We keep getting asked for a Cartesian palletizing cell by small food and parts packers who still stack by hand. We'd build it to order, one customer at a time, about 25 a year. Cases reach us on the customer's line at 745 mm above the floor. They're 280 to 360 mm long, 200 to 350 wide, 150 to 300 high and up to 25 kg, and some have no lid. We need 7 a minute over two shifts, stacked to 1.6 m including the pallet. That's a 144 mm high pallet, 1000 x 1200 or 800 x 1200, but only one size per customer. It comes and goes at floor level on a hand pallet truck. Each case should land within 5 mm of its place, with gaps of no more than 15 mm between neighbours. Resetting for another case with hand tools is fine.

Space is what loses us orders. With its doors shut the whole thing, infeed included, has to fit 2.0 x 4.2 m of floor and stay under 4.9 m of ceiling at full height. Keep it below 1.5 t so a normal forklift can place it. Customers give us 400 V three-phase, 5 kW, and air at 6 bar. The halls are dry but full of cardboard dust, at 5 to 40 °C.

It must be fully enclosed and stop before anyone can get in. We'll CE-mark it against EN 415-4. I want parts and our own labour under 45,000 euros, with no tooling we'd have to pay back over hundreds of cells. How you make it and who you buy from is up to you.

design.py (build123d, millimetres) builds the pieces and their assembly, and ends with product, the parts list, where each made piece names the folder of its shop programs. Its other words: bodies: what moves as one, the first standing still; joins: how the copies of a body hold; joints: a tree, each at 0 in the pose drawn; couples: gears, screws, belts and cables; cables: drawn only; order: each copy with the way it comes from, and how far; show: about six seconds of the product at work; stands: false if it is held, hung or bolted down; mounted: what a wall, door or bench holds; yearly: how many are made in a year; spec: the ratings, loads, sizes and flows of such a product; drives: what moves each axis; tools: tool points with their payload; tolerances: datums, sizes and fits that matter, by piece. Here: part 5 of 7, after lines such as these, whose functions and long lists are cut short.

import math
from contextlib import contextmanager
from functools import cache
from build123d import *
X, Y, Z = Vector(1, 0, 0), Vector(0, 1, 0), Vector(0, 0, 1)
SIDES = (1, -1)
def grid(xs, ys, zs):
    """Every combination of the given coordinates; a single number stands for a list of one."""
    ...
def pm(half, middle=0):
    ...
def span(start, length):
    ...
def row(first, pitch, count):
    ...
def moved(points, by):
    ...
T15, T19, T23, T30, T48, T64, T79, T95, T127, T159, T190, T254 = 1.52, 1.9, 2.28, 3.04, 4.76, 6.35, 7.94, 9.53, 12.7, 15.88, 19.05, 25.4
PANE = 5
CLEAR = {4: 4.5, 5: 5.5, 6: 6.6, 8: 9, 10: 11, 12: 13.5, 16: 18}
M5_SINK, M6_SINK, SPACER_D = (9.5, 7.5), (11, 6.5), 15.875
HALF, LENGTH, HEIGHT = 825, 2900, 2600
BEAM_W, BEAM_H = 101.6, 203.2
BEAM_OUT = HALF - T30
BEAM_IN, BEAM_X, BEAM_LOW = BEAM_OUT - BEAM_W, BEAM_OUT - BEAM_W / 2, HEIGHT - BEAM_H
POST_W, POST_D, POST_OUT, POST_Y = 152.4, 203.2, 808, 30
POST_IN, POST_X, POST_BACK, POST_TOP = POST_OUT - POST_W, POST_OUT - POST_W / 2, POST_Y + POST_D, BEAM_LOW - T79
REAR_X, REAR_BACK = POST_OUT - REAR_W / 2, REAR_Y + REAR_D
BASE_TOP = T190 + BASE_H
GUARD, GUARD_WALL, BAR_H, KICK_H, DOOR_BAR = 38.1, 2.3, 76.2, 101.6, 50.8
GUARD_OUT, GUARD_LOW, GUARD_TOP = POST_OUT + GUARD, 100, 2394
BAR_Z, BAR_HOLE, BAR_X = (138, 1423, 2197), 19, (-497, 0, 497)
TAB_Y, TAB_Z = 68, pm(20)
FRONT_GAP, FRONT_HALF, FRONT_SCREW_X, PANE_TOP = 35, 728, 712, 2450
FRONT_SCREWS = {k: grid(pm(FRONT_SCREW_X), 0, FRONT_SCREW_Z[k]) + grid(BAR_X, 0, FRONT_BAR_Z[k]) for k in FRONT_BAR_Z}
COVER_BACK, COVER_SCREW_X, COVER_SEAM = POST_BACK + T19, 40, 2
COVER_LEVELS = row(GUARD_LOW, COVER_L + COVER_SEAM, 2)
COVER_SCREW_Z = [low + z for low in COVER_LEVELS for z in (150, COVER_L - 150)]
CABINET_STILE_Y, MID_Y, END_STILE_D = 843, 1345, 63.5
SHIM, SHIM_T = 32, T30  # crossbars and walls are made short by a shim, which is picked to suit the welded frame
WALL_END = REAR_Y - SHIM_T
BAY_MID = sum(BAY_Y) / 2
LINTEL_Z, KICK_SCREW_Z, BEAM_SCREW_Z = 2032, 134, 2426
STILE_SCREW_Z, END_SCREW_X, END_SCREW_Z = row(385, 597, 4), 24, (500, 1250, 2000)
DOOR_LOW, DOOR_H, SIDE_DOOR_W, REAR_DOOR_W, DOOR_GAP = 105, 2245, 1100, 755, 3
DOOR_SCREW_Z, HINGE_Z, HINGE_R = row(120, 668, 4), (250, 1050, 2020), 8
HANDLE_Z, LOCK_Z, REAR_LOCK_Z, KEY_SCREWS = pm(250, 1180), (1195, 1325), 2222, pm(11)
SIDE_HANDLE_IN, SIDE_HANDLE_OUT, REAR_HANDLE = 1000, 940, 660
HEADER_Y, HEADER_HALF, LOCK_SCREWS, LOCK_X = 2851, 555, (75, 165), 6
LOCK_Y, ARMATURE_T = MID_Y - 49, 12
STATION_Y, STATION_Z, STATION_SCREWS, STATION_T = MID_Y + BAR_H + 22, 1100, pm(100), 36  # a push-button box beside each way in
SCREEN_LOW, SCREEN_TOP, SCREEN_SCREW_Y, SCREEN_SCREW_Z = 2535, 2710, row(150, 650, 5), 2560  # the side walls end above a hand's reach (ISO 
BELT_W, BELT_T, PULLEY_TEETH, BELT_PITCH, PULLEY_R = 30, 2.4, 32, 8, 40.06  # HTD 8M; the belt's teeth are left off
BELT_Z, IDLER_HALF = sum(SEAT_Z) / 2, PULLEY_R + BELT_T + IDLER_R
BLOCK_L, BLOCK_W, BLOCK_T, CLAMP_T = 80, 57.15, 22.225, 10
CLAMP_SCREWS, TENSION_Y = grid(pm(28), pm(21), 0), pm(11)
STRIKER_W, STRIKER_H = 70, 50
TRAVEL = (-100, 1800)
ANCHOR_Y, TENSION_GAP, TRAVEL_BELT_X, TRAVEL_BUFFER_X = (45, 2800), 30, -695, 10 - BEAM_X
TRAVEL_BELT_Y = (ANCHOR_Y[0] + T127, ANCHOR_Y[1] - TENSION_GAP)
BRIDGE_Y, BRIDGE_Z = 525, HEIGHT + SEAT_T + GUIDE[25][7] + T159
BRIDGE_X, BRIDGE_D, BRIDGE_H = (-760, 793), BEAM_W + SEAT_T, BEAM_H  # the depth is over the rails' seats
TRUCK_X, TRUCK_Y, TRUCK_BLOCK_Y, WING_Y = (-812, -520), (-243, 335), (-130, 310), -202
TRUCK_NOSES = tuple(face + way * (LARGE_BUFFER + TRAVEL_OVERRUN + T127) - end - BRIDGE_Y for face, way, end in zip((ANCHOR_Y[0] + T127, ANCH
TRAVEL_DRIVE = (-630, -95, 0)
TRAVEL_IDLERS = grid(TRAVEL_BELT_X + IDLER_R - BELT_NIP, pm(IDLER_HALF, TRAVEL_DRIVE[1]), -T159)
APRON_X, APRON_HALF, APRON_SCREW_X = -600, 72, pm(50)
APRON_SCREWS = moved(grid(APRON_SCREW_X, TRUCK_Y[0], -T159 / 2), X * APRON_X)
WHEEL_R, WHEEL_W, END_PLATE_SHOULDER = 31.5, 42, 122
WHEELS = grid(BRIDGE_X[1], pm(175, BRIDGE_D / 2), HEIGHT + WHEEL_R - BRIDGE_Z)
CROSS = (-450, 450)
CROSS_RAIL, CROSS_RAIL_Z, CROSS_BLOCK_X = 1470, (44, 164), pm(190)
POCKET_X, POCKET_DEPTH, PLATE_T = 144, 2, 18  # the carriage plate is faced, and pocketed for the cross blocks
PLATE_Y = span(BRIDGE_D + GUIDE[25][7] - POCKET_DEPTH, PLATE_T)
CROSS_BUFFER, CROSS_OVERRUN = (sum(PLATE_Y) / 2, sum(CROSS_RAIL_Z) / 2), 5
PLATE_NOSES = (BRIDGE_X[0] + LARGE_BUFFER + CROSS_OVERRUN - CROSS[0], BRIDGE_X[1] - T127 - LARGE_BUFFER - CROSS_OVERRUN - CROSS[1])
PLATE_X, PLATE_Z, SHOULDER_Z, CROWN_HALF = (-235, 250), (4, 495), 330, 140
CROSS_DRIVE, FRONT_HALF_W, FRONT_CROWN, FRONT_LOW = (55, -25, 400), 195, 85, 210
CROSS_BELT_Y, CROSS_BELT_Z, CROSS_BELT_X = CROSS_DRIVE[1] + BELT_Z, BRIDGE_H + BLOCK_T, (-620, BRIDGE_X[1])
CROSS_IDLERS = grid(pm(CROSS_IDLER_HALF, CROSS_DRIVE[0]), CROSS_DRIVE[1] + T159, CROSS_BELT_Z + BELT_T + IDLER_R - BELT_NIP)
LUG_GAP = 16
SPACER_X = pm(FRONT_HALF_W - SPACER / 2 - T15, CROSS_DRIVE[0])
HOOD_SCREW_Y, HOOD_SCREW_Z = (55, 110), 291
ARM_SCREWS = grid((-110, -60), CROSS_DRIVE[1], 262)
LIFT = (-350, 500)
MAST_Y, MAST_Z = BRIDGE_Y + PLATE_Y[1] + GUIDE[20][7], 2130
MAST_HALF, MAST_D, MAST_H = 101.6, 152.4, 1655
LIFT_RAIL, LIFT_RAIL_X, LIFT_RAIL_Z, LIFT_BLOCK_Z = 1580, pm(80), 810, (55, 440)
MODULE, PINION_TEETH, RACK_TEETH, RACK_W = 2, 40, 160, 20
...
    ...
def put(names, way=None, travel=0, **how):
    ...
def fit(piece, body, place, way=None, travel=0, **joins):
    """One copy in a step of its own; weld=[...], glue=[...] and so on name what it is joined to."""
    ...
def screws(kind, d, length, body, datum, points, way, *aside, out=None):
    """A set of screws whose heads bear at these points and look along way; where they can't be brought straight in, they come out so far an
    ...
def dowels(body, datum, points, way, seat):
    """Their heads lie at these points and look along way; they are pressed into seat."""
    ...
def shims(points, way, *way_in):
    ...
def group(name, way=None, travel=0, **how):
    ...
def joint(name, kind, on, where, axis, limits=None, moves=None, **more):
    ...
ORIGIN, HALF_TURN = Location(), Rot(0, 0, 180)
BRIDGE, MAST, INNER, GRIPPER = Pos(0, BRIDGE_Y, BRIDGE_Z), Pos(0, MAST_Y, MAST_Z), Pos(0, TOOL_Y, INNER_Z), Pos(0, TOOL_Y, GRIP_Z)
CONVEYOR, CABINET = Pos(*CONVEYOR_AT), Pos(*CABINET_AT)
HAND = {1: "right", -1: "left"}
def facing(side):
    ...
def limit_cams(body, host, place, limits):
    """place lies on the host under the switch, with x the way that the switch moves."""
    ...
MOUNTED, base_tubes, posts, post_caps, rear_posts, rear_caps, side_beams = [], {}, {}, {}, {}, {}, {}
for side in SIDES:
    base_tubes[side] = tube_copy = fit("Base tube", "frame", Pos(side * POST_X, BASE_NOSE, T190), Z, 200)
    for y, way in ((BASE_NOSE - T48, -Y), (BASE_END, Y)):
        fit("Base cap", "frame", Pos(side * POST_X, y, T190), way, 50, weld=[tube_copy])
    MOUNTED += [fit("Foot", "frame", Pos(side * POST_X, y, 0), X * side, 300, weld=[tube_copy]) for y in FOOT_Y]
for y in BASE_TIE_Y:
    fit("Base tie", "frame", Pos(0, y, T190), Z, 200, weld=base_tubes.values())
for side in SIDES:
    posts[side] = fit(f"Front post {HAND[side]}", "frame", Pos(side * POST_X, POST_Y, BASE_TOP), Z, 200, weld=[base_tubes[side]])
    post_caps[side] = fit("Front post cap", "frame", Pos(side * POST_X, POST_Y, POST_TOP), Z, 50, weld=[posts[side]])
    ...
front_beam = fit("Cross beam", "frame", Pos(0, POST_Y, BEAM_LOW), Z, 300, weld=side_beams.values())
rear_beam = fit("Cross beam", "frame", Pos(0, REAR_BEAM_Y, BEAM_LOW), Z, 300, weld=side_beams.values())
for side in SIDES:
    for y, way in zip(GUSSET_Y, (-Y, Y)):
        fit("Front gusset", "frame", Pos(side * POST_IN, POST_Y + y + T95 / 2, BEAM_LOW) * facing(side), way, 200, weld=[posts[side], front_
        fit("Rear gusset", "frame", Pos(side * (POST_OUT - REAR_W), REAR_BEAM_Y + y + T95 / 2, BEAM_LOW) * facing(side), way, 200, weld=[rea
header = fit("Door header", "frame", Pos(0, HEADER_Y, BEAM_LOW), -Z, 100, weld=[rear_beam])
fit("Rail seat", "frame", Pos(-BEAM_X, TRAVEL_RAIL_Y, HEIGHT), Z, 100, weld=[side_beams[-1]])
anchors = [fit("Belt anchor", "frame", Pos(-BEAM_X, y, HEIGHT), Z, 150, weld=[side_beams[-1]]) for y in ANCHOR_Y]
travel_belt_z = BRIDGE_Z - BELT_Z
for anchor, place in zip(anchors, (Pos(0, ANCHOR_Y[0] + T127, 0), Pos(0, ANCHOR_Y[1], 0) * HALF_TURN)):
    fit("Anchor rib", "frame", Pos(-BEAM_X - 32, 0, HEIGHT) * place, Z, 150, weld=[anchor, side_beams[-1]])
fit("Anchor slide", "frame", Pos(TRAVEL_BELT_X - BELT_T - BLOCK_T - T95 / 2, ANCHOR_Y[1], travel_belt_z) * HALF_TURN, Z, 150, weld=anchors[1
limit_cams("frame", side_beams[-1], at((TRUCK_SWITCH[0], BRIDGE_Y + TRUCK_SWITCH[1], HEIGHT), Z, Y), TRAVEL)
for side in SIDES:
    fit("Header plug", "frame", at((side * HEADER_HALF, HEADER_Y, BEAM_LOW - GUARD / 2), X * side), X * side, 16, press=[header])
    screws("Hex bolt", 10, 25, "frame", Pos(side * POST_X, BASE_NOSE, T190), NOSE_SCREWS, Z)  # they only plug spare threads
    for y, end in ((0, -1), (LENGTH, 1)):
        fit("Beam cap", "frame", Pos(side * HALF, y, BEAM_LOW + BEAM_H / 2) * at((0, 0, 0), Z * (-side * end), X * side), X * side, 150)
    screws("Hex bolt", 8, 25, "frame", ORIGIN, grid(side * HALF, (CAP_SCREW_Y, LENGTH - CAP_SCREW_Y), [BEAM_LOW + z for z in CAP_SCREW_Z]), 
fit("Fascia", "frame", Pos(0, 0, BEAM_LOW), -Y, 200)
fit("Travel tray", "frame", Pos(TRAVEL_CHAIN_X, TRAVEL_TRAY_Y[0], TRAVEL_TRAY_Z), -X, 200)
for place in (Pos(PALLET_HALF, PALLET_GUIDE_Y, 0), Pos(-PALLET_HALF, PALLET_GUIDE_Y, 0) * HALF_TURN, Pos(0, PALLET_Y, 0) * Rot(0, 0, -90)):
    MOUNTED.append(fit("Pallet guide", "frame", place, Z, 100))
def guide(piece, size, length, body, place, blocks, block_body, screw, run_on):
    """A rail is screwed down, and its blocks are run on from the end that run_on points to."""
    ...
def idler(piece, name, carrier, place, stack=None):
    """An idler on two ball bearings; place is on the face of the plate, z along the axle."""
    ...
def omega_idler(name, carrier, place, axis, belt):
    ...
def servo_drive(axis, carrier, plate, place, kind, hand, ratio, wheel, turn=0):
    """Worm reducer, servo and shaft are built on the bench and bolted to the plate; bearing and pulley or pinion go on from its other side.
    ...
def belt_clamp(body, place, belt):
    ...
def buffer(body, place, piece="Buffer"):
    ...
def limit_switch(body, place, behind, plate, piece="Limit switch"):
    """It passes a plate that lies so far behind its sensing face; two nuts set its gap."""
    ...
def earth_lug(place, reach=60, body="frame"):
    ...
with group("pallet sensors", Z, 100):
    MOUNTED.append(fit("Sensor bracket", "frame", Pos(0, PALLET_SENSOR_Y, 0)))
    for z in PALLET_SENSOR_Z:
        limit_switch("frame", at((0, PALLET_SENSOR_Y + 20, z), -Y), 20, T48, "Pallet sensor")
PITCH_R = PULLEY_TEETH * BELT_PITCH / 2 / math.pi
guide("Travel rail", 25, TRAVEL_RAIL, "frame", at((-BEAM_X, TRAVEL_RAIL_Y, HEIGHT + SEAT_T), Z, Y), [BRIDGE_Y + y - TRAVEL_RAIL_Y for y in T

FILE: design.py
with group("bridge", Z, 600):
    beam = fit("Bridge beam", "bridge", BRIDGE)
    truck = fit("Truck", "bridge", BRIDGE, -Z, 100, weld=[beam])
    fit("Truck wing", "bridge", BRIDGE * Pos(TRUCK_X[1], 0, 0), -Z, 100, weld=[beam, truck])
    fit("Bridge cap", "bridge", BRIDGE * Pos(BRIDGE_X[0], 0, 0), -X, 100, weld=[beam])
    end_plate = fit("End plate", "bridge", BRIDGE * Pos(BRIDGE_X[1], 0, 0), X, 100, weld=[beam])
    fit("Striker", "bridge", BRIDGE * at((BRIDGE_X[1], CROSS_BUFFER[0], END_PLATE_SHOULDER - STRIKER_H / 2), -X), -X, 30, weld=[end_plate])
    for y, way in zip(TRUCK_NOSES, (-Y, Y)):
        fit("Striker", "bridge", BRIDGE * at((TRAVEL_BUFFER_X, y, -2), way), way, 30, weld=[truck])
    for z in CROSS_RAIL_Z:
        fit("Cross seat", "bridge", BRIDGE * Pos(0, BRIDGE_D, z), Y, 100, weld=[beam])
    fit("Tension lug", "bridge", BRIDGE * Pos(CROSS_BELT_X[0] - LUG_GAP, CROSS_BELT_Y, BRIDGE_H), Z, 60, weld=[beam])
    limit_cams("bridge", beam, BRIDGE * at((PLATE_SWITCH[0], BEAM_W, PLATE_SWITCH[2]), Y, X), CROSS)
    brackets = [fit("Tray bracket", "bridge", BRIDGE * Pos(x, 0, 0), -Y, 250, weld=[beam]) for x in TRAY_BRACKET_X]
    fit("Cross tray", "bridge", BRIDGE * Pos(CROSS_TRAY_X[0], CROSS_CHAIN_Y, CROSS_TRAY_Z), Z, 100, weld=brackets)
    for z in CROSS_RAIL_Z:
        guide("Cross rail", 25, CROSS_RAIL, "bridge", BRIDGE * at((0, BRIDGE_D, z), Y, X), CROSS_BLOCK_X, "carriage", 25, -1)
    dowels("bridge", BRIDGE, TRUCK_DOWELS, Z, truck)
    screws("Button screw", 5, 8, "bridge", BRIDGE, BEAM_SCREWS, -Y)  # in threads for cable clips
    for name, centre in zip(("front wheel", "rear wheel"), WHEELS):
        wheel = copy("Wheel", name, BRIDGE * at(centre, -X)) + copy("Wheel axle", "bridge", BRIDGE * at(centre, -X))
        put(wheel, -Z, 80)
        screws("Hex bolt", 12, 30, "bridge", BRIDGE, moved([centre], X * T127), X)
        joint(name, "hinge", "bridge", point(BRIDGE, centre), X)
    travel_place = BRIDGE * at(TRAVEL_DRIVE, -Z, X)
    travel_pulley, travel_motor, TRAVEL_SERVO = servo_drive("travel", "bridge", truck, travel_place, "Axis", 1, 10, "Pulley", 90)
    for name, centre in zip(("travel idler front", "travel idler rear"), TRAVEL_IDLERS):
        omega_idler(name, "bridge", BRIDGE * at(centre, -Z), "travel", "Travel belt-1")
    fit("Apron", "bridge", BRIDGE * Pos(APRON_X, *APRON_SCREWS[0][1:]), -Y, 40)
    screws("Button screw", 5, 12, "bridge", BRIDGE, moved(APRON_SCREWS, Y * -T30), -Y)
    limit_switch("bridge", BRIDGE * Pos(*TRUCK_SWITCH), -T159 - TRUCK_SWITCH[2], T159)
screws("Cap screw", 8, 25, "bridge", BRIDGE, TRUCK_SCREWS, Z)
travel_ends = [at((TRAVEL_BELT_X - BELT_T, y + way * BLOCK_L / 2, travel_belt_z), X, Y * way) for y, way in zip(TRAVEL_BELT_Y, SIDES)]
for place, y, way, gap, length in zip(travel_ends, (ANCHOR_Y[0] + T127, ANCHOR_Y[1]), (Y, -Y), (0, TENSION_GAP), (30, 60)):
    fit("Belt block", "frame", place, Z, 100)
    screws("Cap screw", 8, length, "frame", place, grid(-BLOCK_L / 2 - gap - T127, TENSION_Y, -BLOCK_T / 2), -X)
    buffer("frame", at((TRAVEL_BUFFER_X, y, BRIDGE_Z - T159 / 2), way), "Large buffer")
put(copy("Travel belt", "frame", at((TRAVEL_BELT_X - BELT_T, TRAVEL_BELT_Y[0], travel_belt_z), X, Y))
    + copy("Travel belt loop", "bridge", BRIDGE * at((*TRAVEL_DRIVE[:2], -BELT_Z), Z, -Y)), in_place="threaded")
for place in travel_ends:
    belt_clamp("frame", place, "Travel belt-1")
COUPLES.append({"follows": "travel shaft", "drive": "travel", "ratio": math.degrees(1 / PITCH_R), "between": [travel_pulley, "Travel belt loop-1"], "belt": "Travel belt loop-1"})

# ---------------------------------------------------------------- carriage, masts and wrist are built lying down and hung on the bridge
joint("cross", "slide", "bridge", point(BRIDGE, (0, BRIDGE_D, sum(CROSS_RAIL_Z) / 2)), X, CROSS, "carriage")
joint("lift", "slide", "carriage", (0, MAST_Y, BRIDGE_Z), Z, LIFT, "outer mast")
joint("telescope", "slide", "outer mast", (0, TOOL_Y - INNER_HALF, MAST_Z), Z, LIFT, "inner mast")
joint("wrist", "hinge", "inner mast", (0, TOOL_Y, INNER_Z + RING_Z), Z, (-180, 180), "gripper")
joint("wrist rotor", "hinge", "inner mast", (0, TOOL_Y, INNER_Z), Z)
with group("mast and carriage", Y, 900):
    front = fit("Mast front", "outer mast", MAST)
    shell = fit("Mast shell", "outer mast", MAST, Y, 200, weld=[front])
    fit("Mast cap", "outer mast", MAST * Pos(0, 0, MAST_H), Z, 30, weld=[front, shell])
    fit("Rack seat", "outer mast", MAST * Pos(RACK_HOLE_X, MAST_D, RACK_Z), Y, 50, weld=[shell])
    for z, way in zip(STOP_LUG_Z, (-1, 1)):
        lug = fit("Stop lug", "outer mast", MAST * Pos(-MAST_HALF, STOP_LUG_Y, z), -X, 80, weld=[shell])
        fit("Stop rib", "outer mast", MAST * at((-MAST_HALF, STOP_LUG_Y, z + T127 * (way > 0)), Z * way, Y * way), -X, 80, weld=[lug])
    limit_cams("outer mast", shell, BRIDGE * at((-MAST_HALF, *CHEEK_SWITCH[1:]), -X, -Z), LIFT)
    forks = [MAST * at((FORK_X, FORK_Y, z), Z * way, X) for z, way in zip(FORK_Z, SIDES)]
    for fork in forks:
        fit("Jack lug", "outer mast", fork * Pos(FORK_FACE, 0, JACK_Z), X, 40, weld=[shell])
    saddle_place = MAST * Pos(ARCH_X, TOOL_Y - MAST_Y, SADDLE_Z)
    web = fit("Saddle web", "outer mast", saddle_place, Z, 150, weld=[shell])
    saddle = fit("Chain saddle", "outer mast", saddle_place, Z, 320, weld=[web])
    keeper_place = MAST * Pos(ARCH_X - SADDLE_R + T23, TOOL_Y - MAST_Y, KEEPER_Z)
    fit("Keeper bar", "outer mast", keeper_place, -Y, 100, weld=[saddle])
    with group("inner mast", -Z, 900):
        inner_front = fit("Inner front", "inner mast", INNER * Pos(0, -INNER_HALF, 0))
        inner_shell = fit("Inner shell", "inner mast", INNER, Y, 150, weld=[inner_front])
        fit("Mast foot", "inner mast", INNER, -Z, 50, weld=[inner_front, inner_shell])
        fit("Catch lug", "inner mast", INNER * Pos(-INNER_HALF, 0, INNER_H), -X, 30, weld=[inner_shell])
        fit("Belt pad", "inner mast", INNER * Pos(*INNER_CLAMP), X, 30, weld=[inner_shell])
        for x in INNER_RAIL_X:
            guide("Inner rail", 15, INNER_RAIL, "inner mast", INNER * at((x, -INNER_HALF, INNER_RAIL_Z), -Y, Z), [MAST_Z + z - INNER_Z - INNER_RAIL_Z for z in INNER_BLOCK_Z], "outer mast", 14, 1)
        with group("wrist", -Z, 260):
            wrist_plate = fit("Wrist plate", "inner mast", INNER * Pos(0, 0, WRIST_LOW))
            planet_place, ring_place = INNER * Pos(0, 0, WRIST_TOP), INNER * Pos(0, 0, RING_Z)
            wrist_servo = planet_place * at((0, 0, PLANET_L), -Z, X)
            planets = copy("Planetary housing", "inner mast", planet_place) + copy("Planet carrier", "gripper", planet_place) + copy("Sun shaft", "wrist rotor", planet_place)
            put(planets, Z, 60)
            screws("Cap screw", 5, 25, "inner mast", INNER, moved(PLANET_SCREWS, Z * (WRIST_LOW + HOUSING_PILOT[1])), -Z)
            wrist_motor = copy("Wrist stator", "inner mast", wrist_servo) + copy("Wrist rotor", "wrist rotor", wrist_servo)
            put(wrist_motor, Z, 60)
            screws("Cap screw", 5, 16, "inner mast", wrist_servo, moved(WRIST_SERVO_SCREWS, Z * -7), -Z)
            fit("Wrist housing", "inner mast", ring_place, -Z, 80)
            put(copy("Wrist outer ring", "inner mast", ring_place) + copy("Wrist inner ring", "gripper", ring_place), -Z, 40)
            screws("Cap screw", 5, 50, "inner mast", ring_place, moved(OUTER_RING_SCREWS, Z * 5.4), -Z)
            fit("Wrist hub", "gripper", ring_place, -Z, 80)
            screws("Cap screw", 5, 65, "gripper", ring_place, moved(INNER_RING_SCREWS, Z * (HUB_SINK - HUB_L)), -Z)
            fit("Gripper valve", "inner mast", planet_place * Pos(*VALVE_AT), Z, 80)
            screws("Cap screw", 5, 25, "inner mast", planet_place * Pos(*VALVE_AT), moved(VALVE_SCREWS, Z * 14), Z)
        dowels("inner mast", INNER, FOOT_DOWELS, Z, wrist_plate)
        screws("Cap screw", 8, 30, "inner mast", INNER, FOOT_SCREWS, Z)
    screws("Cap screw", 4, 14, "outer mast", MAST, INNER_BLOCK_SCREWS, -Y)
    catch = MAST * Pos(*CATCH_AT)
    with group("catch", -Z, 340):
        fit("Catch block", "outer mast", catch)
        buffer("outer mast", catch)
    screws("Button screw", 8, 20, "outer mast", catch, moved(CATCH_SCREWS, X * -T30), -X)
    mast_idlers = []
    for name, fork, way in zip(("mast idler low", "mast idler high"), forks, SIDES):
        axle = fork * at((0, FORK_GAP, 0), -Y)
        fit("Fork nut plate", "outer mast", fork * Pos(FORK_FACE - T30, 0, 0), Z * -way, 160)
        with group(f"{name} in its fork", Z * -way, 160):
            fit("Pulley fork", "outer mast", fork)
            mast_idlers.append(idler("Mast pulley", name, "outer mast", axle, Z * -way))
            put(copy("Idler collar", "outer mast", axle, axle * at((0, 0, 2 * FORK_GAP), -Z)), Z * -way, 60)
            screws("Cap screw", 12, 90, "outer mast", fork, [(0, -FORK_HALF, 0)], -Y)
        screws("Cap screw", 6, 25, "outer mast", fork, moved(FORK_SCREWS, X * FORK_BACK), X)
        put(copy("Jack nut", "outer mast", *[fork * Pos(*s) for s in moved(JACK_SCREWS, Z * T127)]), X, 40)
        screws("Hex bolt", 6, 40, "outer mast", fork, moved(JACK_SCREWS, Z * (40 - JACK_GAP)), Z, X * 60)
    put(copy("Mast belt", "outer mast", MAST * Pos(FORK_X, FORK_Y, FORK_Z[0])), in_place="threaded")
    inner_clamp = INNER * at(Vector(INNER_CLAMP) + X * (T64 + BELT_T), X, Z)
    inner_clamp_copy, = copy("Belt clamp", "inner mast", inner_clamp)
    put([inner_clamp_copy], path=[[44, 0, 0], [0, -50, 0], [80, 0, 0]])
    screws("Cap screw", 6, 20, "inner mast", inner_clamp, moved(CLAMP_SCREWS, Z * CLAMP_T), Z)
    for x in LIFT_RAIL_X:
        guide("Lift rail", 20, LIFT_RAIL, "outer mast", MAST * at((x, 0, LIFT_RAIL_Z), -Y, Z), [BRIDGE_Z + z - MAST_Z - LIFT_RAIL_Z for z in LIFT_BLOCK_Z], "carriage", 16, 1)
    rack_place = MAST * Pos(-PINION_R, MAST_D + T159, RACK_Z)
    rack = fit("Rack", "outer mast", rack_place, Y, 50)
    screws("Cap screw", 6, 25, "outer mast", rack_place, grid(RACK_HOLE_X + PINION_R, RACK_W - 7, RACK_HOLES), Y)
    with group("carriage plate", -Y, 100):
        carriage_plate = fit("Carriage plate", "carriage", BRIDGE)
        limit_switch("carriage", BRIDGE * at(PLATE_SWITCH, Y), PLATE_Y[0] - PLATE_SWITCH[1], PLATE_T)
        for x, way in zip(PLATE_NOSES, (-X, X)):
            buffer("carriage", BRIDGE * at((x, *CROSS_BUFFER), way), "Large buffer")
    screws("Cap screw", 5, 25, "carriage", BRIDGE, LIFT_SCREWS, -Y)
    cheek_clamps = [BRIDGE * at(Vector(p) - X * (BELT_T + CLAMP_T), X, Z) for p in CHEEK_CLAMPS]
    outer_clamps = [fit("Tapped belt clamp", "carriage", place, Y, 120) for place in cheek_clamps]
    fit("Cheek right", "carriage", BRIDGE * Pos(CHEEK_X, 0, 0), X, 100)
    with group("left cheek", Y, 300):
        fit("Cheek left", "carriage", BRIDGE * Pos(-CHEEK_X - T159, 0, 0))
        limit_switch("carriage", BRIDGE * at(CHEEK_SWITCH, -X), CHEEK_X + CHEEK_SWITCH[0], T159)
    dowels("carriage", BRIDGE, moved(CHEEK_DOWELS, Y * PLATE_Y[0]), -Y, carriage_plate)
    screws("Cap screw", 8, 35, "carriage", BRIDGE, moved(CHEEK_SCREWS, Y * PLATE_Y[0]), -Y)
    for place in cheek_clamps:
        screws("Cap screw", 6, 30, "carriage", place, moved(CLAMP_SCREWS, Z * (CLAMP_T + BELT_T + T159)), Z)
    for z, way in zip(CHEEK_Z, (-Z, Z)):
        buffer("carriage", BRIDGE * at((-CHEEK_X - T159 / 2, CHEEK_BUFFER_Y, z), way))
    with group("lift plate", Y, 150):
        lift_plate = fit("Lift plate", "carriage", BRIDGE * Pos(0, LIFT_DRIVE[1], 0))
        pinion, lift_motor, LIFT_SERVO_AT = servo_drive("lift", "carriage", lift_plate, BRIDGE * at(LIFT_DRIVE, -Y, X), "Lift", -1, 20, "Pinion", 180)
    dowels("carriage", BRIDGE, moved(CHEEK_DOWELS, Y * LIFT_DRIVE[1]), Y, lift_plate)
    screws("Cap screw", 8, 35, "carriage", BRIDGE, moved(CHEEK_SCREWS, Y * LIFT_DRIVE[1]), Y)
screws("Cap screw", 8, 25, "carriage", BRIDGE, CROSS_SCREWS, Y)
COUPLES += [{"follows": "lift shaft", "drive": "lift", "ratio": -math.degrees(1 / PINION_R), "between": [pinion, rack]},
            # the mast's belt is clamped to the carriage on one strand and to the inner mast on the other, which doubles the lift
            {"follows": "mast idler high", "drive": "lift", "between": [mast_idlers[1], outer_clamps[1]], "belt": "Mast belt-1"},
            {"follows": "telescope", "drive": "mast idler high", "between": [inner_clamp_copy, mast_idlers[1]], "belt": "Mast belt-1"},
            {"follows": "mast idler low", "drive": "mast idler high", "between": mast_idlers, "belt": "Mast belt-1"},
            {"follows": "wrist rotor", "drive": "wrist", "ratio": 30, "between": [planets[2], planets[1]], "unit": True}]

cross_ends = [BRIDGE * at((x + way * BLOCK_L / 2, CROSS_BELT_Y, CROSS_BELT_Z), Z, X * way) for x, way in zip(CROSS_BELT_X, SIDES)]
for place, gap, length in zip(cross_ends, (LUG_GAP, 0), (45, 30)):
    fit("Belt block", "bridge", place, Z, 60)
    screws("Cap screw", 8, length, "bridge", place, grid(-BLOCK_L / 2 - gap - T127, TENSION_Y, -BLOCK_T / 2), -X)
for x in SPACER_X:
    fit("Carriage spacer", "carriage", BRIDGE * Pos(x, 0, 0), -Y, 60)
with group("cross drive plate", -Y, 150):
    drive_plate = fit("Drive plate", "carriage", BRIDGE)
    cross_pulley, cross_motor, CROSS_SERVO = servo_drive("cross", "carriage", drive_plate, BRIDGE * at(CROSS_DRIVE, Y, -X), "Axis", 1, 10, "Pulley")
    for name, centre in zip(("cross idler left", "cross idler right"), CROSS_IDLERS):
        omega_idler(name, "carriage", BRIDGE * at(centre, Y), "cross", "Cross belt-1")
screws("Cap screw", 8, 200, "carriage", BRIDGE, moved(SPACER_SCREWS, Y * CROSS_DRIVE[1]), -Y)
put(copy("Cross belt", "bridge", BRIDGE * Pos(CROSS_BELT_X[0], CROSS_BELT_Y, CROSS_BELT_Z))
    + copy("Cross belt loop", "carriage", BRIDGE * at((CROSS_DRIVE[0], CROSS_BELT_Y, CROSS_DRIVE[2]), -Y, X)), in_place="threaded")
for place in cross_ends:
    belt_clamp("bridge", place, "Cross belt-1")
COUPLES.append({"follows": "cross shaft", "drive": "cross", "ratio": -math.degrees(1 / PITCH_R), "between": [cross_pulley, "Cross belt loop-1"], "belt": "Cross belt loop-1"})
fit("Carriage hood", "carriage", BRIDGE * Pos(CROSS_DRIVE[0], 0, SHOULDER_Z), Z, 250)
for side in SIDES:
    screws("Button screw", 5, 10, "carriage", BRIDGE, grid(CROSS_DRIVE[0] + side * FRONT_HALF_W, HOOD_SCREW_Y, HOOD_SCREW_Z), X * side)

# ---------------------------------------------------------------- cable chains
travel_low, travel_high = TRAVEL_TRAY_Z + CHAIN_H / 2, BRIDGE_Z - CHAIN_H / 2
travel_fixed, travel_moving = at((TRAVEL_CHAIN_X, TRAVEL_CHAIN_END, TRAVEL_TRAY_Z), Z, Y), at((TRAVEL_CHAIN_X, TRAVEL_CHAIN_END, BRIDGE_Z), -Z, Y)
TRAVEL_BEND = at((TRAVEL_CHAIN_X, TRAVEL_BEND_Y, (travel_low + travel_high) / 2), Z, Y)
put(copy("Travel chain fixed", "frame", travel_fixed) + copy("Travel chain bend", "travel chain", TRAVEL_BEND) + copy("Travel chain moving", "bridge", travel_moving), in_place="threaded")
screws("Cap screw", 5, 16, "frame", travel_fixed, moved(chain_ears(TRAVEL_CHAIN[0], 20), Z * EAR_T), Z, X * -250, out=60)
screws("Cap screw", 5, 12, "bridge", travel_moving, moved(chain_ears(TRAVEL_CHAIN[0], TRAVEL_EARS), Z * EAR_T), Z)

joint("travel chain", "slide", "frame", (TRAVEL_CHAIN_X, TRAVEL_BEND_Y, travel_low), Y, [v / 2 for v in TRAVEL])
cross_fixed, cross_moving = BRIDGE * Pos(CROSS_FIXED_END, CROSS_CHAIN_Y, CROSS_TRAY_Z), BRIDGE * at((CROSS_MOVING_END, CROSS_CHAIN_Y, CHAIN_ARM_Z), -Z, X)
CROSS_BEND = BRIDGE * Pos(CROSS_BEND_X, CROSS_CHAIN_Y, (CROSS_TRAY_Z + CHAIN_ARM_Z) / 2)
fit("Chain arm", "carriage", BRIDGE * Pos(CROSS_MOVING_END, CROSS_DRIVE[1], CHAIN_ARM_Z), -Y, 200)
screws("Button screw", 6, 16, "carriage", BRIDGE, moved(ARM_SCREWS, Y * -T30), -Y)
put(copy("Cross chain fixed", "bridge", cross_fixed) + copy("Cross chain bend", "cross chain", CROSS_BEND) + copy("Cross chain moving", "carriage", cross_moving), in_place="threaded")
screws("Cap screw", 5, 16, "bridge", cross_fixed, moved(chain_ears(CROSS_CHAIN[0], 20), Z * EAR_T), Z)
screws("Button screw", 5, 10, "carriage", BRIDGE, CHAIN_ARM_SCREWS, Z)
joint("cross chain", "slide", "bridge", point(CROSS_BEND, (0, 0, -CROSS_CHAIN[1])), X, [v / 2 for v in CROSS])
COUPLES += [{"follows": f"{axis} chain", "drive": axis, "ratio": 0.5, "cable": True} for axis in ("travel", "cross")]
riser = BRIDGE * at((MAST_CHAIN_X[0] + CHAIN_H / 2, CHEEK_MID, RISER_Z), -X, Z)
drop = INNER * at((MAST_CHAIN_X[1] - CHAIN_H / 2, 0, DROP_Z), X, Z)
ARCH = MAST * at((ARCH_X, TOOL_Y - MAST_Y, ARCH_Z), X, Z)
put(copy("Mast chain riser", "carriage", riser) + copy("Mast chain arch", "outer mast", ARCH) + copy("Mast chain drop", "inner mast", drop), Z, 1200)
JOINS.append(["Mast chain arch-1", saddle, "rests"])  # its links slide over the saddle
screws("Button screw", 5, 10, "inner mast", INNER, DROP_SCREWS, -X)
put(copy("Chain spacer", "carriage", *[BRIDGE * at(s, -X) for s in RISER_SCREWS[:1]]), -Y, 60)
put(copy("Chain spacer", "carriage", *[BRIDGE * at(s, -X) for s in RISER_SCREWS[1:]]), Y, 60)
screws("Cap screw", 5, 80, "carriage", riser, moved(chain_ears(MAST_CHAIN, RISER_EARS), Z * EAR_T), Z)
fit("Chain keeper", "outer mast", keeper_place, -X, 100)
for side in SIDES:
    screws("Button screw", 5, 10, "outer mast", keeper_place, grid(T190 / 2, side * (SADDLE_HALF + T23), pm(14)), Y * side)

# ---------------------------------------------------------------- gripper
head, jaw_drives, jaw_y = ring_place * Pos(0, 0, -HUB_L - T159), [], JAW_Y[0] + JAW_POSE
with group("gripper", -Z, 60):  # it is built on the bench, and goes on its flange as a unit
    fit("Spine", "gripper", GRIPPER)
    put(copy("Column", "gripper", *[GRIPPER * Pos(x, y, T127) for x, y, _ in COLUMNS]), Z, 40)
    screws("Cap screw", 6, 16, "gripper", GRIPPER, moved(COLUMNS, Z * M6_SINK[1]), -Z)
    guide("Jaw rail", 20, JAW_RAIL, "gripper", GRIPPER * at((0, JAW_RAIL_Y, 0), -Z, Y), [jaw_y + y - JAW_RAIL_Y for y in JAW_BLOCKS], "front jaw", 20, -1)
    carrier = GRIPPER * Pos(0, jaw_y, CARRIER_Z)
    fit("Jaw carrier", "front jaw", carrier, -Z, 40)
    screws("Cap screw", 5, 25, "front jaw", carrier, moved(CARRIER_SCREWS, Z * M5_SINK[1]), -Z)
    with group("jaw cylinders", -Z, 120):
        fit("Yoke", "gripper", GRIPPER * Pos(0, JAW_CYLINDER[1] - T127, 0))
        for side in SIDES:
            nose = GRIPPER * at((side * JAW_CYLINDER[0], *JAW_CYLINDER[1:]), -Y, X * side)
            jaw_drives += copy("Jaw cylinder", "gripper", nose) + copy("Jaw piston", "front jaw", nose * Pos(0, 0, -JAW_POSE))
            put(jaw_drives[-2:], Y, JAW_REACH + 5)
            screws("Cap screw", 6, 25, "gripper", nose, moved(CYLINDER_TAPS, Z * T127), Z)
    screws("Cap screw", 6, 25, "gripper", GRIPPER, YOKE_SCREWS, Z)
    front_jaw, rear_jaw = GRIPPER * Pos(0, jaw_y, 0) * HALF_TURN, GRIPPER * Pos(0, JAW_Y[1], 0)
    fit("Jaw anchor", "gripper", rear_jaw, -Z, 80)
    screws("Cap screw", 8, 30, "gripper", rear_jaw, moved(JAW_ANCHOR_SCREWS, Z * T127), Z)
    stop_rod = front_jaw * at((0, PADDLE_T, STOP_ROD_Z), -Y)
    for body, place in (("gripper", rear_jaw), ("front jaw", front_jaw)):
        with group(f"paddle of {body}", heading(place, Y), STOP_ROD_L):
            paddle = fit("Paddle", body, place)
            fit("Jaw pad", body, place * Pos(0, 0, 3 - JAW_DEPTH), heading(place, -Y), 20, glue=[paddle])
            if body == "front jaw":
                fit("Stop rod", body, stop_rod, Y, 20)
                fit("Stop nut", body, stop_rod * Pos(0, 0, PADDLE_T), Y, STOP_ROD_L)
        screws("Button screw", 6, 20, body, place, moved(PADDLE_SCREWS, Y * PADDLE_T), Y)
    screws("Button screw", 8, 20, "front jaw", front_jaw, moved(ROD_ENDS, Y * PADDLE_T), Y)
    for z in row(PADDLE_T + JAW_REACH, NUT[8][1], 2):
        put(copy("Stop nut", "front jaw", stop_rod * Pos(0, 0, z)), path=[[0, 25, 0], [0, 0, -120]])
    fit("Check valve", "gripper", GRIPPER * Pos(*MANIFOLD_AT), Z, 60)
    screws("Cap screw", 5, 45, "gripper", GRIPPER, moved(MANIFOLD_SCREWS, Z * 36), Z)
    with group("gripper head", Z, 60):
        head_plate = fit("Head plate", "gripper", head)
        fit("Centring bush", "gripper", head, Z, 40, press=[head_plate])
        fit("Tool dowel", "gripper", head * Pos(*TOOL_DOWEL[0][:2], T159 - 14), Z, 40, press=[head_plate])
    screws("Cap screw", 6, 25, "gripper", head, moved(COLUMNS, Z * T159), Z)
screws("Cap screw", 8, 30, "gripper", head, TOOL_SCREWS, -Z, Z * -JAW_DEPTH, out=COLUMN_L + T127 + 30)
joint("front jaw", "slide", "gripper", point(GRIPPER, (0, jaw_y + JAW_BLOCKS[0], 0)), Y, span(-JAW_POSE, JAW_STROKE))

# ---------------------------------------------------------------- guard walls
covers, hinge_stiles = {}, {}
for side in SIDES:
    face = side * POST_OUT
    with group(f"{HAND[side]} wall", X * side, 200):
        covers[side] = cover = fit(f"Post cover {HAND[side]}", "frame", Pos(face, POST_Y, COVER_LEVELS[side > 0]))
        if side > 0:
            lintel = fit("Cabinet lintel", "frame", Pos(face, COVER_BACK, LINTEL_Z), Y, 60, weld=[cover])
            short_stile = fit("Cabinet stile", "frame", Pos(face, CABINET_STILE_Y + GUARD / 2, GUARD_LOW), -Z, 60, weld=[lintel])
            rails = [lintel, fit("Short kick rail", "frame", Pos(face, CABINET_STILE_Y + GUARD, GUARD_LOW), Y, 60, weld=[short_stile])]
        else:
            rails = [fit("Door lintel", "frame", Pos(face, COVER_BACK, GUARD_TOP), Y, 60, weld=[cover])]
        stile_place = Pos(face + side * GUARD / 2, MID_Y + BAR_H / 2, 0)
        floor_stile = fit("Floor stile", "frame", stile_place * Pos(0, 0, T64), Y, 60, weld=rails)
        MOUNTED.append(fit("Stile foot", "frame", stile_place * facing(side), -Z, 30, weld=[floor_stile]))
        stile = fit(f"Bay stile {HAND[side]}", "frame", stile_place * Pos(0, BAR_H / 2, GUARD_LOW), Y, 60, weld=[floor_stile])
        rails = [fit(piece, "frame", Pos(face, BAY_MID, z) * facing(side), Y, 60, weld=[stile]) for piece, z in (("Long kick rail", GUARD_LOW), ("Bay top rail", POST_TOP))]
        fit(f"End stile {HAND[side]}", "frame", Pos(face, WALL_END - END_STILE_D / 2, GUARD_LOW), Y, 60, weld=rails)
        for z in LOCK_Z if side < 0 else ():
            fit("Interlock pad", "frame", at((-POST_OUT, LOCK_Y, DOOR_LOW + z), X, Y), X, 40, weld=[floor_stile, stile])
        for y, tube_copy in ((0, floor_stile), (BAR_H, stile)):
            fit("Stile plug", "frame", stile_place * Pos(0, y, GUARD_TOP), Z, 20, press=[tube_copy])
    if side > 0:
        fit("Post cover right", "frame", Pos(face, POST_Y, GUARD_LOW), X, 200)
    screws("Button screw", 6, 20, "frame", ORIGIN, grid(face - side * COVER_SCREW_X, COVER_BACK, COVER_SCREW_Z), Y)
    shims(grid(face - side * END_SCREW_X, WALL_END, END_SCREW_Z), Y, X * side, 100)
    screws("Cap screw", 8, 25, "frame", ORIGIN, grid(face - side * END_SCREW_X, WALL_END - GUARD_WALL, END_SCREW_Z), -Y, Y * -80)
    hinge_stiles[side] = fit(f"Hinge stile {HAND[side]}", "frame", Pos(face, REAR_BACK + GUARD / 2, DOOR_LOW), Y, 60)
    screws("Cap screw", 8, 25, "frame", ORIGIN, grid(face - side * END_SCREW_X, REAR_BACK + GUARD_WALL, END_SCREW_Z), Y, Y * 60)
    fit("Door plug", "frame", Pos(face + side * (4 - DOOR_BAR / 2), REAR_BACK + GUARD / 2, DOOR_LOW + DOOR_H), Z, 20, press=[hinge_stiles[side]])
    fit("Side screen", "frame", Pos(side * (BEAM_OUT + T30 / 2), 0, SCREEN_LOW), X * side, 200)
    screws("Button screw", 6, 20, "frame", Pos(side * HALF, 0, 0), grid(0, SCREEN_SCREW_Y, SCREEN_SCREW_Z), X * side)

# ---------------------------------------------------------------- cabinet
frame_earth = earth_lug(at(FRAME_EARTH, Z, -Y))
with group("plinth", X, 500):
    plinth = [fit("Plinth beam", "frame", CABINET * Pos(0, 0, -PLINTH_H))]
    skirts = [fit("Plinth skirt", "frame", CABINET * Pos(x, 0, -PLINTH_H), way, 40, weld=plinth) for x, way in ((20 - T30, -X), (CABINET_DOOR - 4, X))]
    fit("Plinth beam rear", "frame", CABINET * Pos(0, CABINET_W, -PLINTH_H) * HALF_TURN, Z, 200, weld=skirts)
screws("Hex bolt", 8, 25, "frame", CABINET, moved(PLINTH_SCREWS[::2], Z * (T30 - PLINTH_H)), Z, Y * 60, Z * 150, X * 400)
screws("Hex bolt", 8, 25, "frame", CABINET, moved(PLINTH_SCREWS[1::2], Z * (T30 - PLINTH_H)), Z, Y * -60, Z * 150, X * 400)
SWITCHGEAR = {"Plc": [(0, 160)], "Safety relay": [(0, 290)], "Power supply": [(0, 360)], "Contactor": [(0, 440), (0, 495)], "Breaker": [(1, 170)], "Terminal strip": [(1, 330)],
              "Branch breaker": [(1, 110), (1, 445)], "Fuse module": [(1, 500)]}  # rail, and place on it
with group("cabinet", path=[[0, 0, 10], [600, 0, 0]]):
    cabinet_shell = fit("Cabinet shell", "frame", CABINET)
    fit("Backplate", "frame", CABINET, X, 450, weld=[cabinet_shell])
    for piece, z, sill_z, way in (("Cabinet floor", 0, T15, -Z), ("Cabinet roof", CABINET_H, CABINET_H - CABINET_LIP, Z)):
        end_sheet = fit(piece, "frame", CABINET * Pos(0, 0, z), way, 30, weld=[cabinet_shell])
        fit("Cabinet sill", "frame", CABINET * Pos(CABINET_D, 0, sill_z), X, 30, weld=[end_sheet])
    for place in (CABINET * Pos(*ROOF_ENTRY), CABINET * at(WALL_ENTRY, -X, Y)):
        fit("Cable entry", "frame", place, heading(place, Z), 40)
        screws("Button screw", 5, 10, "frame", place, grid(ENTRY_SCREWS, 0, -T15), -Z, Z * -40, X * 450)
    put(copy("Mains gland", "frame", CABINET * Pos(*MAINS_AT) * Pos(0, 0, T15)), path=[[0, 0, 60], [450, 0, 0]])
    fit("Gland nut", "frame", CABINET * at(MAINS_AT, -Z), -Z, 30)
    for piece, places in (("Servo drive", SERVO_DRIVES), ("Inverter", INVERTERS), ("Mains filter", [FILTER_AT]), ("Braking resistor", [RESISTOR_AT]), ("Isolator", [ISOLATOR_SEAT])):
        put(copy(piece, "frame", *[CABINET * Pos(*p) for p in places]), X, 450)
    screws("Cap screw", 5, 16, "frame", CABINET, moved(BACKPLATE_SCREWS, X * 3), X)
    din_rails = [fit("Din rail", "frame", CABINET * Pos(BACKPLATE_X, CABINET_W / 2, z), X, 450) for z in DIN_Z]
    screws("Button screw", 5, 12, "frame", CABINET, moved(DIN_SCREWS, X * 1), X)
    earth_lug(CABINET * at(CABINET_EARTH, X, -Z), 450)
    for piece, seats in SWITCHGEAR.items():
        for level, y in seats:
            fit(piece, "frame", CABINET * Pos(BACKPLATE_X, y, DIN_Z[level]), X, 450, snap=[din_rails[level]])
screws("Button screw", 6, 16, "frame", CABINET, moved(FLOOR_SCREWS[::2], Z * T15), Z, Y * 60 + Z * 40, X * 450)
screws("Button screw", 6, 16, "frame", CABINET, moved(FLOOR_SCREWS[1::2], Z * T15), Z, Y * -60 + Z * 40, X * 450)
inside_stop = CABINET * at(INSIDE_STOP_AT, Y)
for piece, z in (("Stop collar", 0), ("Stop button", 3)):
    put(copy(piece, "frame", inside_stop * Pos(0, 0, z)), path=[[0, 120, 0], [400, 0, 0]])
put(copy("Button nut", "frame", inside_stop * at((0, 0, -T15), -Z)), path=[[0, -80, 0], [450, 0, 0]])

DOOR_FACE, leaf = CABINET * Pos(CABINET_DOOR, 0, 0), "cabinet door"
latch = DOOR_FACE * Pos(0, *LATCH_AT)
with group(leaf, X, 200):
    cabinet_door = fit("Cabinet door", leaf, DOOR_FACE)
    stiffener = fit("Door stiffener", leaf, DOOR_FACE, -X, 60, weld=[cabinet_door])
    door_middle = DOOR_FACE * Pos(-T15, CABINET_W / 2, CABINET_H / 2)
    seal_frame = [fit("Seal stile", leaf, door_middle * Pos(0, y, 0), -X, 60, weld=[cabinet_door]) for y in pm(SEAL_HALF[0])]
    seal_frame += [fit("Seal rail", leaf, door_middle * Pos(0, 0, z), -X, 60, weld=[cabinet_door]) for z in pm(SEAL_HALF[1])]
    for z in CABINET_HINGE_Z:
        pair = copy("Cabinet hinge pin", "frame", CABINET * Pos(*CABINET_PIN, z)) + copy("Cabinet hinge leaf", leaf, CABINET * Pos(*CABINET_PIN, z))
        put(pair, -X, 40)
        JOINS.append([pair[1], cabinet_door, "weld"])
    for z, way in zip(STIFFENER_Z, (-Z, Z)):
        plug, = copy("Header plug", leaf, DOOR_FACE * at((-T15 - GUARD / 2, STIFFENER_Y, z), way))
        put([plug], path=[list(way * 12), list(X * -100)])
        JOINS.append([plug, stiffener, "press"])
    door_earth = earth_lug(DOOR_FACE * at(DOOR_EARTH, -X, Y), body=leaf)
    fit("Door seal", leaf, door_middle * Pos(-SEAL_BAR, 0, 0), -X, 60, glue=seal_frame)
    touch_panel = fit("Touch panel", leaf, DOOR_FACE * Pos(0, *TOUCH_AT), X, 60)
    fit("Touch screen", leaf, DOOR_FACE * Pos(0, *TOUCH_AT), X, 20, glue=[touch_panel])
    fit("Isolator handle", leaf, DOOR_FACE * Pos(0, *ISOLATOR_AT), X, 30)
    put(copy("Cabinet latch", leaf, latch) + copy("Latch spindle", "cabinet latch", latch), X, 50)
    for d in (4, 5):
        screws("Button screw", d, 8, leaf, DOOR_FACE, moved(door_holes()[CLEAR[d]], X * -T15), -X)
    fit("Reset button", leaf, DOOR_FACE * at((0, *BUTTON_AT), X), X, 40)
    fit("Stop collar", leaf, DOOR_FACE * at((0, *STOP_BUTTON_AT), X), X, 20)
    fit("Stop button", leaf, DOOR_FACE * at((3, *STOP_BUTTON_AT), X), X, 40)
    put(copy("Button nut", leaf, *[DOOR_FACE * at((-T15, *p), -X) for p in (BUTTON_AT, STOP_BUTTON_AT)]), -X, 30)
    fit("Latch cam", "cabinet latch", latch, -X, 20)
    screws("Hex bolt", 6, 12, "cabinet latch", latch, [(CAM_X - 4, 0, 0)], -X)
for piece, z in zip(("Filter fan", "Exit filter"), FAN_Z):  # each hinge is screwed on through the cut-out beside it
    screws("Button screw", 5, 8, "frame", CABINET * Pos(-T15, 0, z), CABINET_HINGE_SCREWS, -X, Y * 100, out=CABINET_D / 2)
    fit(piece, "frame", CABINET * at((CABINET_D / 2, CABINET_W, z), Y), Y, 100, snap=[cabinet_shell])
joint("cabinet latch", "hinge", leaf, point(latch, (0, 0, 0)), X, (-90, 0), holds_by="hand")  # a quarter turn takes the cam behind the shell's lip
joint(leaf, "hinge", "frame", point(CABINET, (*CABINET_PIN, 0)), Z, (0, 105), holds_by="hand")

# ---------------------------------------------------------------- conveyor
conveyor_drives = {}
with group("conveyor", -Y, 2200):
    for y, floor in zip(TRESTLE_Y, TRESTLE_FLOOR):
        trestle = CONVEYOR * Pos(0, y, 0)
        with group(f"trestle {y}", -Z, 100):
            rung = fit("Rung", "frame", trestle * Pos(0, 0, RUNG_Z))
            for side in SIDES:
                fit("Leg", "frame", trestle * facing(side) * Pos(LEG_X, 0, 0), X * side, 80, weld=[rung])
            screws("Hex bolt", 6, 16, "frame", trestle * Pos(0, 0, RUNG_Z), RUNG_SCREWS, Z)  # in threads for cable clips
            fit("Trestle top", "frame", trestle, Z, 160)
            for side in SIDES:
                leg, ground = trestle * facing(side) * Pos(LEG_X, 0, 0), floor - CONVEYOR_AT[2]
                screws("Hex bolt", 6, 16, "frame", leg, grid(LEG / 2 + T30, 0, LEG_TOP_SCREWS), X)
                with group(f"shoe {y} {HAND[side]}", X * side, 120):
                    shoe = fit("Leg shoe", "frame", leg * Pos(0, 0, ground + SHOE_LOW))
                    fit("Shoe nut", "frame", leg * Pos(0, 0, ground + SHOE_LOW), -Z, 40, weld=[shoe])
                    with group(f"foot {y} {HAND[side]}", -Z, 60):
                        fit("Levelling foot", "frame", trestle * Pos(side * LEG_X, 0, ground))
                        fit("Lock nut", "frame", leg * Pos(0, 0, ground + SHOE_LOW - NUT[16][1]), Z, 60)
                screws("Hex bolt", 6, 16, "frame", leg, grid(LEG / 2 + T30, 0, shoe_levels(floor)), X)
    for side in SIDES:
        fit(f"Conveyor side {HAND[side]}", "frame", CONVEYOR, Z, 250)
        screws("Button screw", 6, 16, "frame", CONVEYOR, flipped(side, TRESTLE_SCREWS), Z)
    fit("Flange block", "frame", CONVEYOR * Pos(*FLANGE_BLOCK_AT), Z, 40)
    screws("Hex bolt", 6, 35, "frame", CONVEYOR * Pos(*FLANGE_BLOCK_AT), moved(FLANGE_BLOCK_SCREWS, Z * T190), Z)
    cord_pulleys = {}
    for zone, y in MOTOR_Y.items():
        bracket, shaft = CONVEYOR * Pos(GEARMOTOR_X, y, 0), CONVEYOR * Pos(GEARMOTOR_X, y, GEARMOTOR_Z)
        with group(f"{zone} drive", -Z, 150):
            fit("Motor bracket", "frame", bracket)
            conveyor_drives[zone] = copy("Gearmotor", "frame", shaft) + copy("Gearmotor shaft", zone, shaft)
            put(conveyor_drives[zone], X, 160)
            screws("Button screw", 6, 16, "frame", shaft, moved(GEARMOTOR_SCREWS, X * -T48), -X)
            pulley_place = CONVEYOR * at((DRIVE_GROOVE_X, y, GEARMOTOR_Z), X)
            cord_pulleys[zone] = fit("Cord pulley", zone, pulley_place, -X, 50)
            fit("Set screw", zone, pulley_place * at((1 - GEARMOTOR_SHAFT / 2 - SET_SCREW_L, 0, SET_SCREW_Z), -X), -Y, 20)
        joint(zone, "hinge", "frame", point(shaft, (0, 0, 0)), -X)
    screws("Button screw", 6, 20, "frame", CONVEYOR, MOTOR_SCREWS, Z)
    fit("End cover", "frame", CONVEYOR * Pos(SIDE_IN, 0, 0), -Y, 80)
    screws("Button screw", 6, 16, "frame", CONVEYOR, COVER_SCREWS, X)
    for side in SIDES:
        for k, y in enumerate(STAND_Y):
            fit("Long rod" if (side, k) in ((-1, 0), (1, 1)) else "Short rod", "frame", CONVEYOR * at((side * SIDE_X, y, STAND_Z), X * side), X * side, 30)
        screws("Button screw", 6, 16, "frame", CONVEYOR, grid(side * SIDE_IN, STAND_Y, STAND_Z), X * -side)
    rollers = []
    for k, y in enumerate(ROLLER_Y):
        place, name = CONVEYOR * at((0, y, ROLLER_Z), X), f"roller {k + 1}"
        rollers += copy("Driven roller" if y in MOTOR_Y.values() else "Roller", name, place)
        put(rollers[-1:] + copy("Roller axle", "frame", place) + (copy("Roller sleeve", name, place * Pos(0, 0, -SLEEVE_HALF)) if k < SLEEVED else []), Z, 100)
        joint(name, "hinge", "frame", point(place, (0, 0, 0)), -X)
    for zone, (members, driven) in ZONES.items():
        belt, = copy("Motor belt", "frame", CONVEYOR * at((DRIVE_GROOVE_X, ROLLER_Y[driven], GEARMOTOR_Z), X, Z))
        put([belt], in_place="wound")
        COUPLES.append({"follows": f"roller {driven + 1}", "drive": zone, "ratio": 1, "between": [rollers[driven], cord_pulleys[zone]], "belt": belt})
        for k in sorted(members[:-1], key=lambda k: abs(k + 0.5 - driven)):
            belt, = copy("Roller belt", "frame", CONVEYOR * at((GROOVE_X[k % 2], ROLLER_Y[k], ROLLER_Z), X, Y))
            put([belt], in_place="wound")
            near, far = (k, k + 1) if k >= driven else (k + 1, k)
            COUPLES.append({"follows": f"roller {far + 1}", "drive": f"roller {near + 1}", "ratio": 1, "between": [rollers[far], rollers[near]], "belt": belt})
    fit("End stop", "frame", CONVEYOR * Pos(0, STOP_Y, ROLLER_Z + ROLLER_R), Y, 80)
    for side in SIDES:
        screws("Button screw", 6, 12, "frame", CONVEYOR, grid(side * SIDE_X, ROLLER_Y, ROLLER_Z), X * side)
        screws("Button screw", 6, 16, "frame", CONVEYOR, flipped(side, STOP_SCREWS), X * side)
        for y in GUIDE_BRACKET_Y:
            place = CONVEYOR * Pos(side * SIDE_X, y, 0) * facing(side)
            fit("Guide bracket", "frame", place, X * side, 100)
            screws("Cap screw", 6, 20, "frame", place, grid(8, 0, GUIDE_BRACKET_Z), X)
            fit("Guide rod", "frame", CONVEYOR * at((side * (GUIDE_X + 14), y, GUIDE_Z), X * side), X * side, 120)
            fit("Knob screw", "frame", place * Pos(GUIDE_POST[0], 0, GUIDE_Z + STAND_D / 2), Z, 80)
        rail_place = CONVEYOR * at((side * GUIDE_X, GUIDE_MID, GUIDE_Z), Z * side, X * side)
        fit("Side guide", "frame", rail_place, Z, 80)
        screws("Cap screw", 6, 20, "frame", rail_place, moved(GUIDE_RAIL_SCREWS, X * 6), -X, Z * 150)
        for k, y in enumerate(STAND_Y):
            x = STAND_RIGHT_X if side > 0 else STAND_LEFT_X[k]
            clamp = CONVEYOR * Pos(x, y, STAND_Z)
            fit("Cross clamp", "frame", clamp, X * side, 280)
            top = CONVEYOR * Pos(x, y + STAND_OFFSET, STAND_TOP)
            fit("Long rod", "frame", top * at((0, 0, 0), -Z), Z, 290)
            for rod_y, way in ((0, -Y), (STAND_OFFSET, Y)):
                fit("Set screw", "frame", clamp * at(Y * rod_y + way * (STAND_D / 2 + SET_SCREW_L), way), way, 20)
            if side > 0:
                with group(f"photocell {k + 1}", Z, 120):
                    fit("Sensor hood", "frame", top)
                    fit("Photocell", "frame", top, -Z, 60)
                    screws("Button screw", 4, 10, "frame", top, moved(PHOTOCELL_SCREWS, Z * T23), Z)
            else:
                fit("Reflector", "frame", top, Z, 100)
            screws("Button screw", 6, 16, "frame", top, [(0, 0, T23 if side > 0 else 4)], Z)
        for y in OUTRIGGER_Y:
            fit(f"Outrigger {HAND[side]}", "frame", CONVEYOR * Pos(side * SIDE_X, y, 0), X * side, 60)
        screws("Cap screw", 6, 16, "frame", CONVEYOR * Pos(side * T30, 0, 0), flipped(side, OUTRIGGER_SCREWS), X * side)

for side in SIDES:
    feet = grid(side * LEG_X, [y + FOOT_HOLE[1] for y in TRESTLE_Y[1:]], BASE_TOP + FOOT_HOLE[2] - CONVEYOR_AT[2])
    screws("Cap screw", 8, 25, "frame", CONVEYOR, feet, Z, X * side * 120)
conveyor_earth = earth_lug(CONVEYOR * at(CONVEYOR_EARTH, X, -Y))

# ---------------------------------------------------------------- guards
for z in BAR_Z:
    with group(f"crossbar {z}", -Y, 300):
        bar = fit("Crossbar", "frame", Pos(0, POST_Y, z))
        for side in SIDES:
            fit("Crossbar tab", "frame", Pos(side * (POST_IN - SHIM_T - T48 / 2), POST_Y, z), X * side, 30, weld=[bar])
    for side in SIDES:
        shims(moved(grid(0, TAB_Y, TAB_Z), (side * POST_IN, POST_Y, z)), X * -side, Y, 100)
        screws("Cap screw", 6, 25, "frame", Pos(side * (POST_IN - SHIM_T - T48), POST_Y, z), grid(0, TAB_Y, TAB_Z), X * -side, Y * 100)

def door(name, place, hand, width, rail, pane, handles, locks, post):
    """place: the lower outer corner at the hinge edge, y out of the cell; the door runs along x times hand."""
    along = lambda x, y=0, z=0: place * Pos(hand * x, y, z)
    out, onward, middle = heading(place, Y), heading(place, X * hand), along(width / 2)
    with group(name, out, 200):
        stile = fit("Door stile", name, along(DOOR_BAR / 2))
        rails = [fit(rail, name, along(width / 2, 0, z), onward, 60, weld=[stile]) for z in (DOOR_BAR / 2, DOOR_H - DOOR_BAR / 2)]
        lock_stile = fit("Lock stile", name, along(width - DOOR_BAR / 2), onward, 60, weld=rails)
        for z in HINGE_Z:  # welded with door and stile in a jig, before they are coated; listed where the door is hung
            hinge = along(-DOOR_GAP / 2, HINGE_R, z) * at((0, 0, 0), Z * hand, X * hand)
            pair = copy("Hinge pin", "frame", hinge) + copy("Hinge socket", name, hinge)
            put(pair, out, 40)
            JOINS.extend([[pair[0], post, "weld"], [pair[1], stile, "weld"]])
        for x, tube_copy in ((DOOR_BAR / 2, stile), (width - DOOR_BAR / 2, lock_stile)):
            fit("Door plug", name, along(x, -GUARD / 2, DOOR_H), Z, 20, press=[tube_copy])
        for z in locks:
            key_place = along(width - DOOR_BAR / 2, -GUARD, z)
            fit("Interlock key", name, key_place, heading(place, -Y), 40)
            screws("Cap screw", 5, 20, name, key_place, grid(0, -ARMATURE_T / 2, KEY_SCREWS), -Y)
    with group(f"{name} pane", out, 200):
        fit(pane, name, along(width / 2, PANE / 2) * facing(hand) * Pos(0, -PANE / 2, 0))
        for x, outside in handles:
            foot = along(x, PANE * outside, sum(HANDLE_Z) / 2) * (ORIGIN if outside else HALF_TURN)
            fit("Door handle", name, foot, heading(foot, Y), 60)
            screws("Pane screw", 6, 16, name, foot, moved(HANDLE_FEET, Y * -PANE), -Y)
    screws("Pane screw", 5, 16, name, middle, moved(door_screws(width), Y * PANE), Y)
    joint(name, "hinge", "frame", point(along(-DOOR_GAP / 2, HINGE_R), (0, 0, 0)), Z * hand, (0, 180), holds_by="hand")  # swung by hand; the interlock's magnets hold it shut


def interlock(place, screw):
    put(copy("Interlock", "frame", place) + copy("Interlock head", "frame", place), heading(place, Z), 60)
    screws("Cap screw", 5, screw, "frame", place, grid(LOCK_SCREWS, 0, 46), Z)


def side_pane_set(name, side):
    front, _, low, _, on_guard, on_beam = SIDE_PANES[name]
    if on_beam:
        put(copy("Side spacer", "frame", *[at((side * BEAM_OUT, y, z), X * side) for _, y, z in on_beam]), X * side, 40)
    fit(name, "frame", Pos(side * (GUARD_OUT + PANE / 2) - PANE / 2, front, low), X * side, 60)
    for points, length in ((on_guard, 16), (on_beam, 45)):
        if points:
            screws("Pane screw", 5, length, "frame", Pos(side * (GUARD_OUT + PANE), 0, 0), points, X * side)


for side in SIDES:
    interlock(at((side * LOCK_X, HEADER_Y, BEAM_LOW - GUARD), -Z, X * side), 60)
    hinge_edge = Pos(side * (POST_OUT - DOOR_BAR + 4 - DOOR_GAP), REAR_BACK + GUARD, DOOR_LOW)
    door(f"rear door {HAND[side]}", hinge_edge, -side, REAR_DOOR_W, "Rear door rail", "Rear door pane", [(REAR_HANDLE, True)], [REAR_LOCK_Z], hinge_stiles[side])
    side_pane_set("Bay pane", side)
for z in LOCK_Z:
    interlock(at((T127 - POST_OUT, LOCK_Y, DOOR_LOW + z), X, Y), 55)
hinge_edge = at((-GUARD_OUT, COVER_BACK + DOOR_GAP, DOOR_LOW), Z, Y)
door("side door", hinge_edge, 1, SIDE_DOOR_W, "Side door rail", "Side door pane", [(SIDE_HANDLE_IN, False), (SIDE_HANDLE_OUT, True)], LOCK_Z, covers[-1])
STATIONS = [Pos(x, y, STATION_Z) * HALF_TURN for x, y in ((-GUARD_OUT, STATION_Y), (-POST_OUT - 4, REAR_BACK + GUARD / 2))]
for place in STATIONS:
    fit("Door station", "frame", place, -X, 60)
    screws("Cap screw", 5, 16, "frame", place, grid(4, 0, STATION_SCREWS), X, -X * 30, out=STATION_T + 16)
side_pane_set("Slim pane", 1)
side_pane_set("Top pane", 1)
for which, low in FRONT_PANE_Z.items():
    put(copy("Front spacer", "frame", *[at((x, POST_Y, z), -Y) for x, _, z in FRONT_SCREWS[which]]), -Y, 50)
    way_in = {"low": [[0, -20, 0], [0, 0, 4], [0, -160, 0], [1700, 0, 0]], "middle": [[0, -15, 0], [0, 0, 400], [0, -100, 0]], "high": [[0, -60, 0]]}[which]  # under the conveyor, and over it
    put(copy(f"Front pane {which}", "frame", Pos(0, POST_Y - FRONT_GAP - PANE, low)), path=way_in)
    screws("Pane screw", 5, 55, "frame", Pos(0, POST_Y - FRONT_GAP - PANE, 0), FRONT_SCREWS[which], -Y)

gate_place = CONVEYOR * Pos(0, GATE_Y - GATE_OFFSET, 0)
with group("gate", path=[[0, 0, -260], [0, -90, 0], [900, 0, 0]]):
    fit("Gate bridge", "frame", gate_place)
    gate_nose = gate_place * Pos(0, 0, -T95)
    gate_drive = copy("Gate cylinder", "frame", gate_nose) + copy("Gate piston", "gate", gate_nose)
    put(gate_drive + copy("Gate rod", "gate", *[gate_nose * Pos(*rod) for rod in GATE_RODS]), -Z, 100)
    screws("Button screw", 6, 20, "frame", gate_place, CYLINDER_TAPS, Z)
    fit("Gate yoke", "gate", gate_place, Z, 40)
    screws("Cap screw", 8, 20, "gate", gate_place, moved([(0, 0, 0), *GATE_RODS], Z * (GATE_FOOT + GATE_YOKE_T - GATE_SINK)), Z)
    fit("Gate blade", "gate", gate_place * Pos(0, GATE_OFFSET - T64 / 2, 0), Y, 40)
    screws("Button screw", 8, 20, "gate", gate_place, moved(BLADE_SCREWS, Y * T64), Y)
for side in SIDES:
    screws("Button screw", 6, 25, "frame", CONVEYOR * Pos(0, 0, -T95), flipped(side, GATE_SCREWS), -Z, X * side * 300)
joint("gate", "slide", "frame", point(gate_place, (0, 0, 0)), Z, (-GATE_STROKE, 0), holds_by=gate_drive)  # the cylinder's end lock holds the piston up without air
fit("Drive guard", "frame", CONVEYOR * Pos(0, DRIVE_GUARD_Y, 0), X, 500)
screws("Button screw", 6, 16, "frame", CONVEYOR * Pos(0, 0, -T23), DRIVE_GUARD_SCREWS, -Z, X * 300)

air_plate, left_wall = CONVEYOR * Pos(TUNNEL_X, 0, 0), CONVEYOR * Pos(-TUNNEL_X - PANE, 0, 0)
fit("Air plate", "frame", air_plate, X, 150)
screws("Button screw", 5, 16, "frame", air_plate, moved(TUNNEL_SCREWS[:2], X * T23), X)
AIR_UNIT_PLACE, VALVE_BOX_PLACE = air_plate * Pos(T23, *AIR_UNIT_AT), air_plate * Pos(T23, *VALVE_BOX_AT)
put(copy("Air unit", "frame", AIR_UNIT_PLACE) + copy("Air knob", "frame", *[AIR_UNIT_PLACE * Pos(32, y, 26) for y in pm(25)]) + copy("Air gauge", "frame", AIR_UNIT_PLACE * at((58, -24, 0), X)), X, 100)
screws("Button screw", 5, 16, "frame", AIR_UNIT_PLACE, moved(AIR_UNIT_SCREWS, X * 5), X)
fit("Valve box", "frame", VALVE_BOX_PLACE, X, 100)
screws("Button screw", 5, 16, "frame", VALVE_BOX_PLACE, moved(VALVE_BOX_SCREWS, X * 4), X)
fit("Pane packer", "frame", air_plate, X, 60)
fit("Tunnel pane right", "frame", air_plate * Pos(T23, 0, 0), X, 150)
for points, length in ((AIR_PLATE_SCREWS, 16), (TUNNEL_SCREWS[2:], 20)):
    screws("Pane screw", 5, length, "frame", air_plate * Pos(T23 + PANE, 0, 0), points, X)
fit("Tunnel pane left", "frame", left_wall, -X, 150)
screws("Pane screw", 5, 16, "frame", left_wall, TUNNEL_SCREWS, -X)
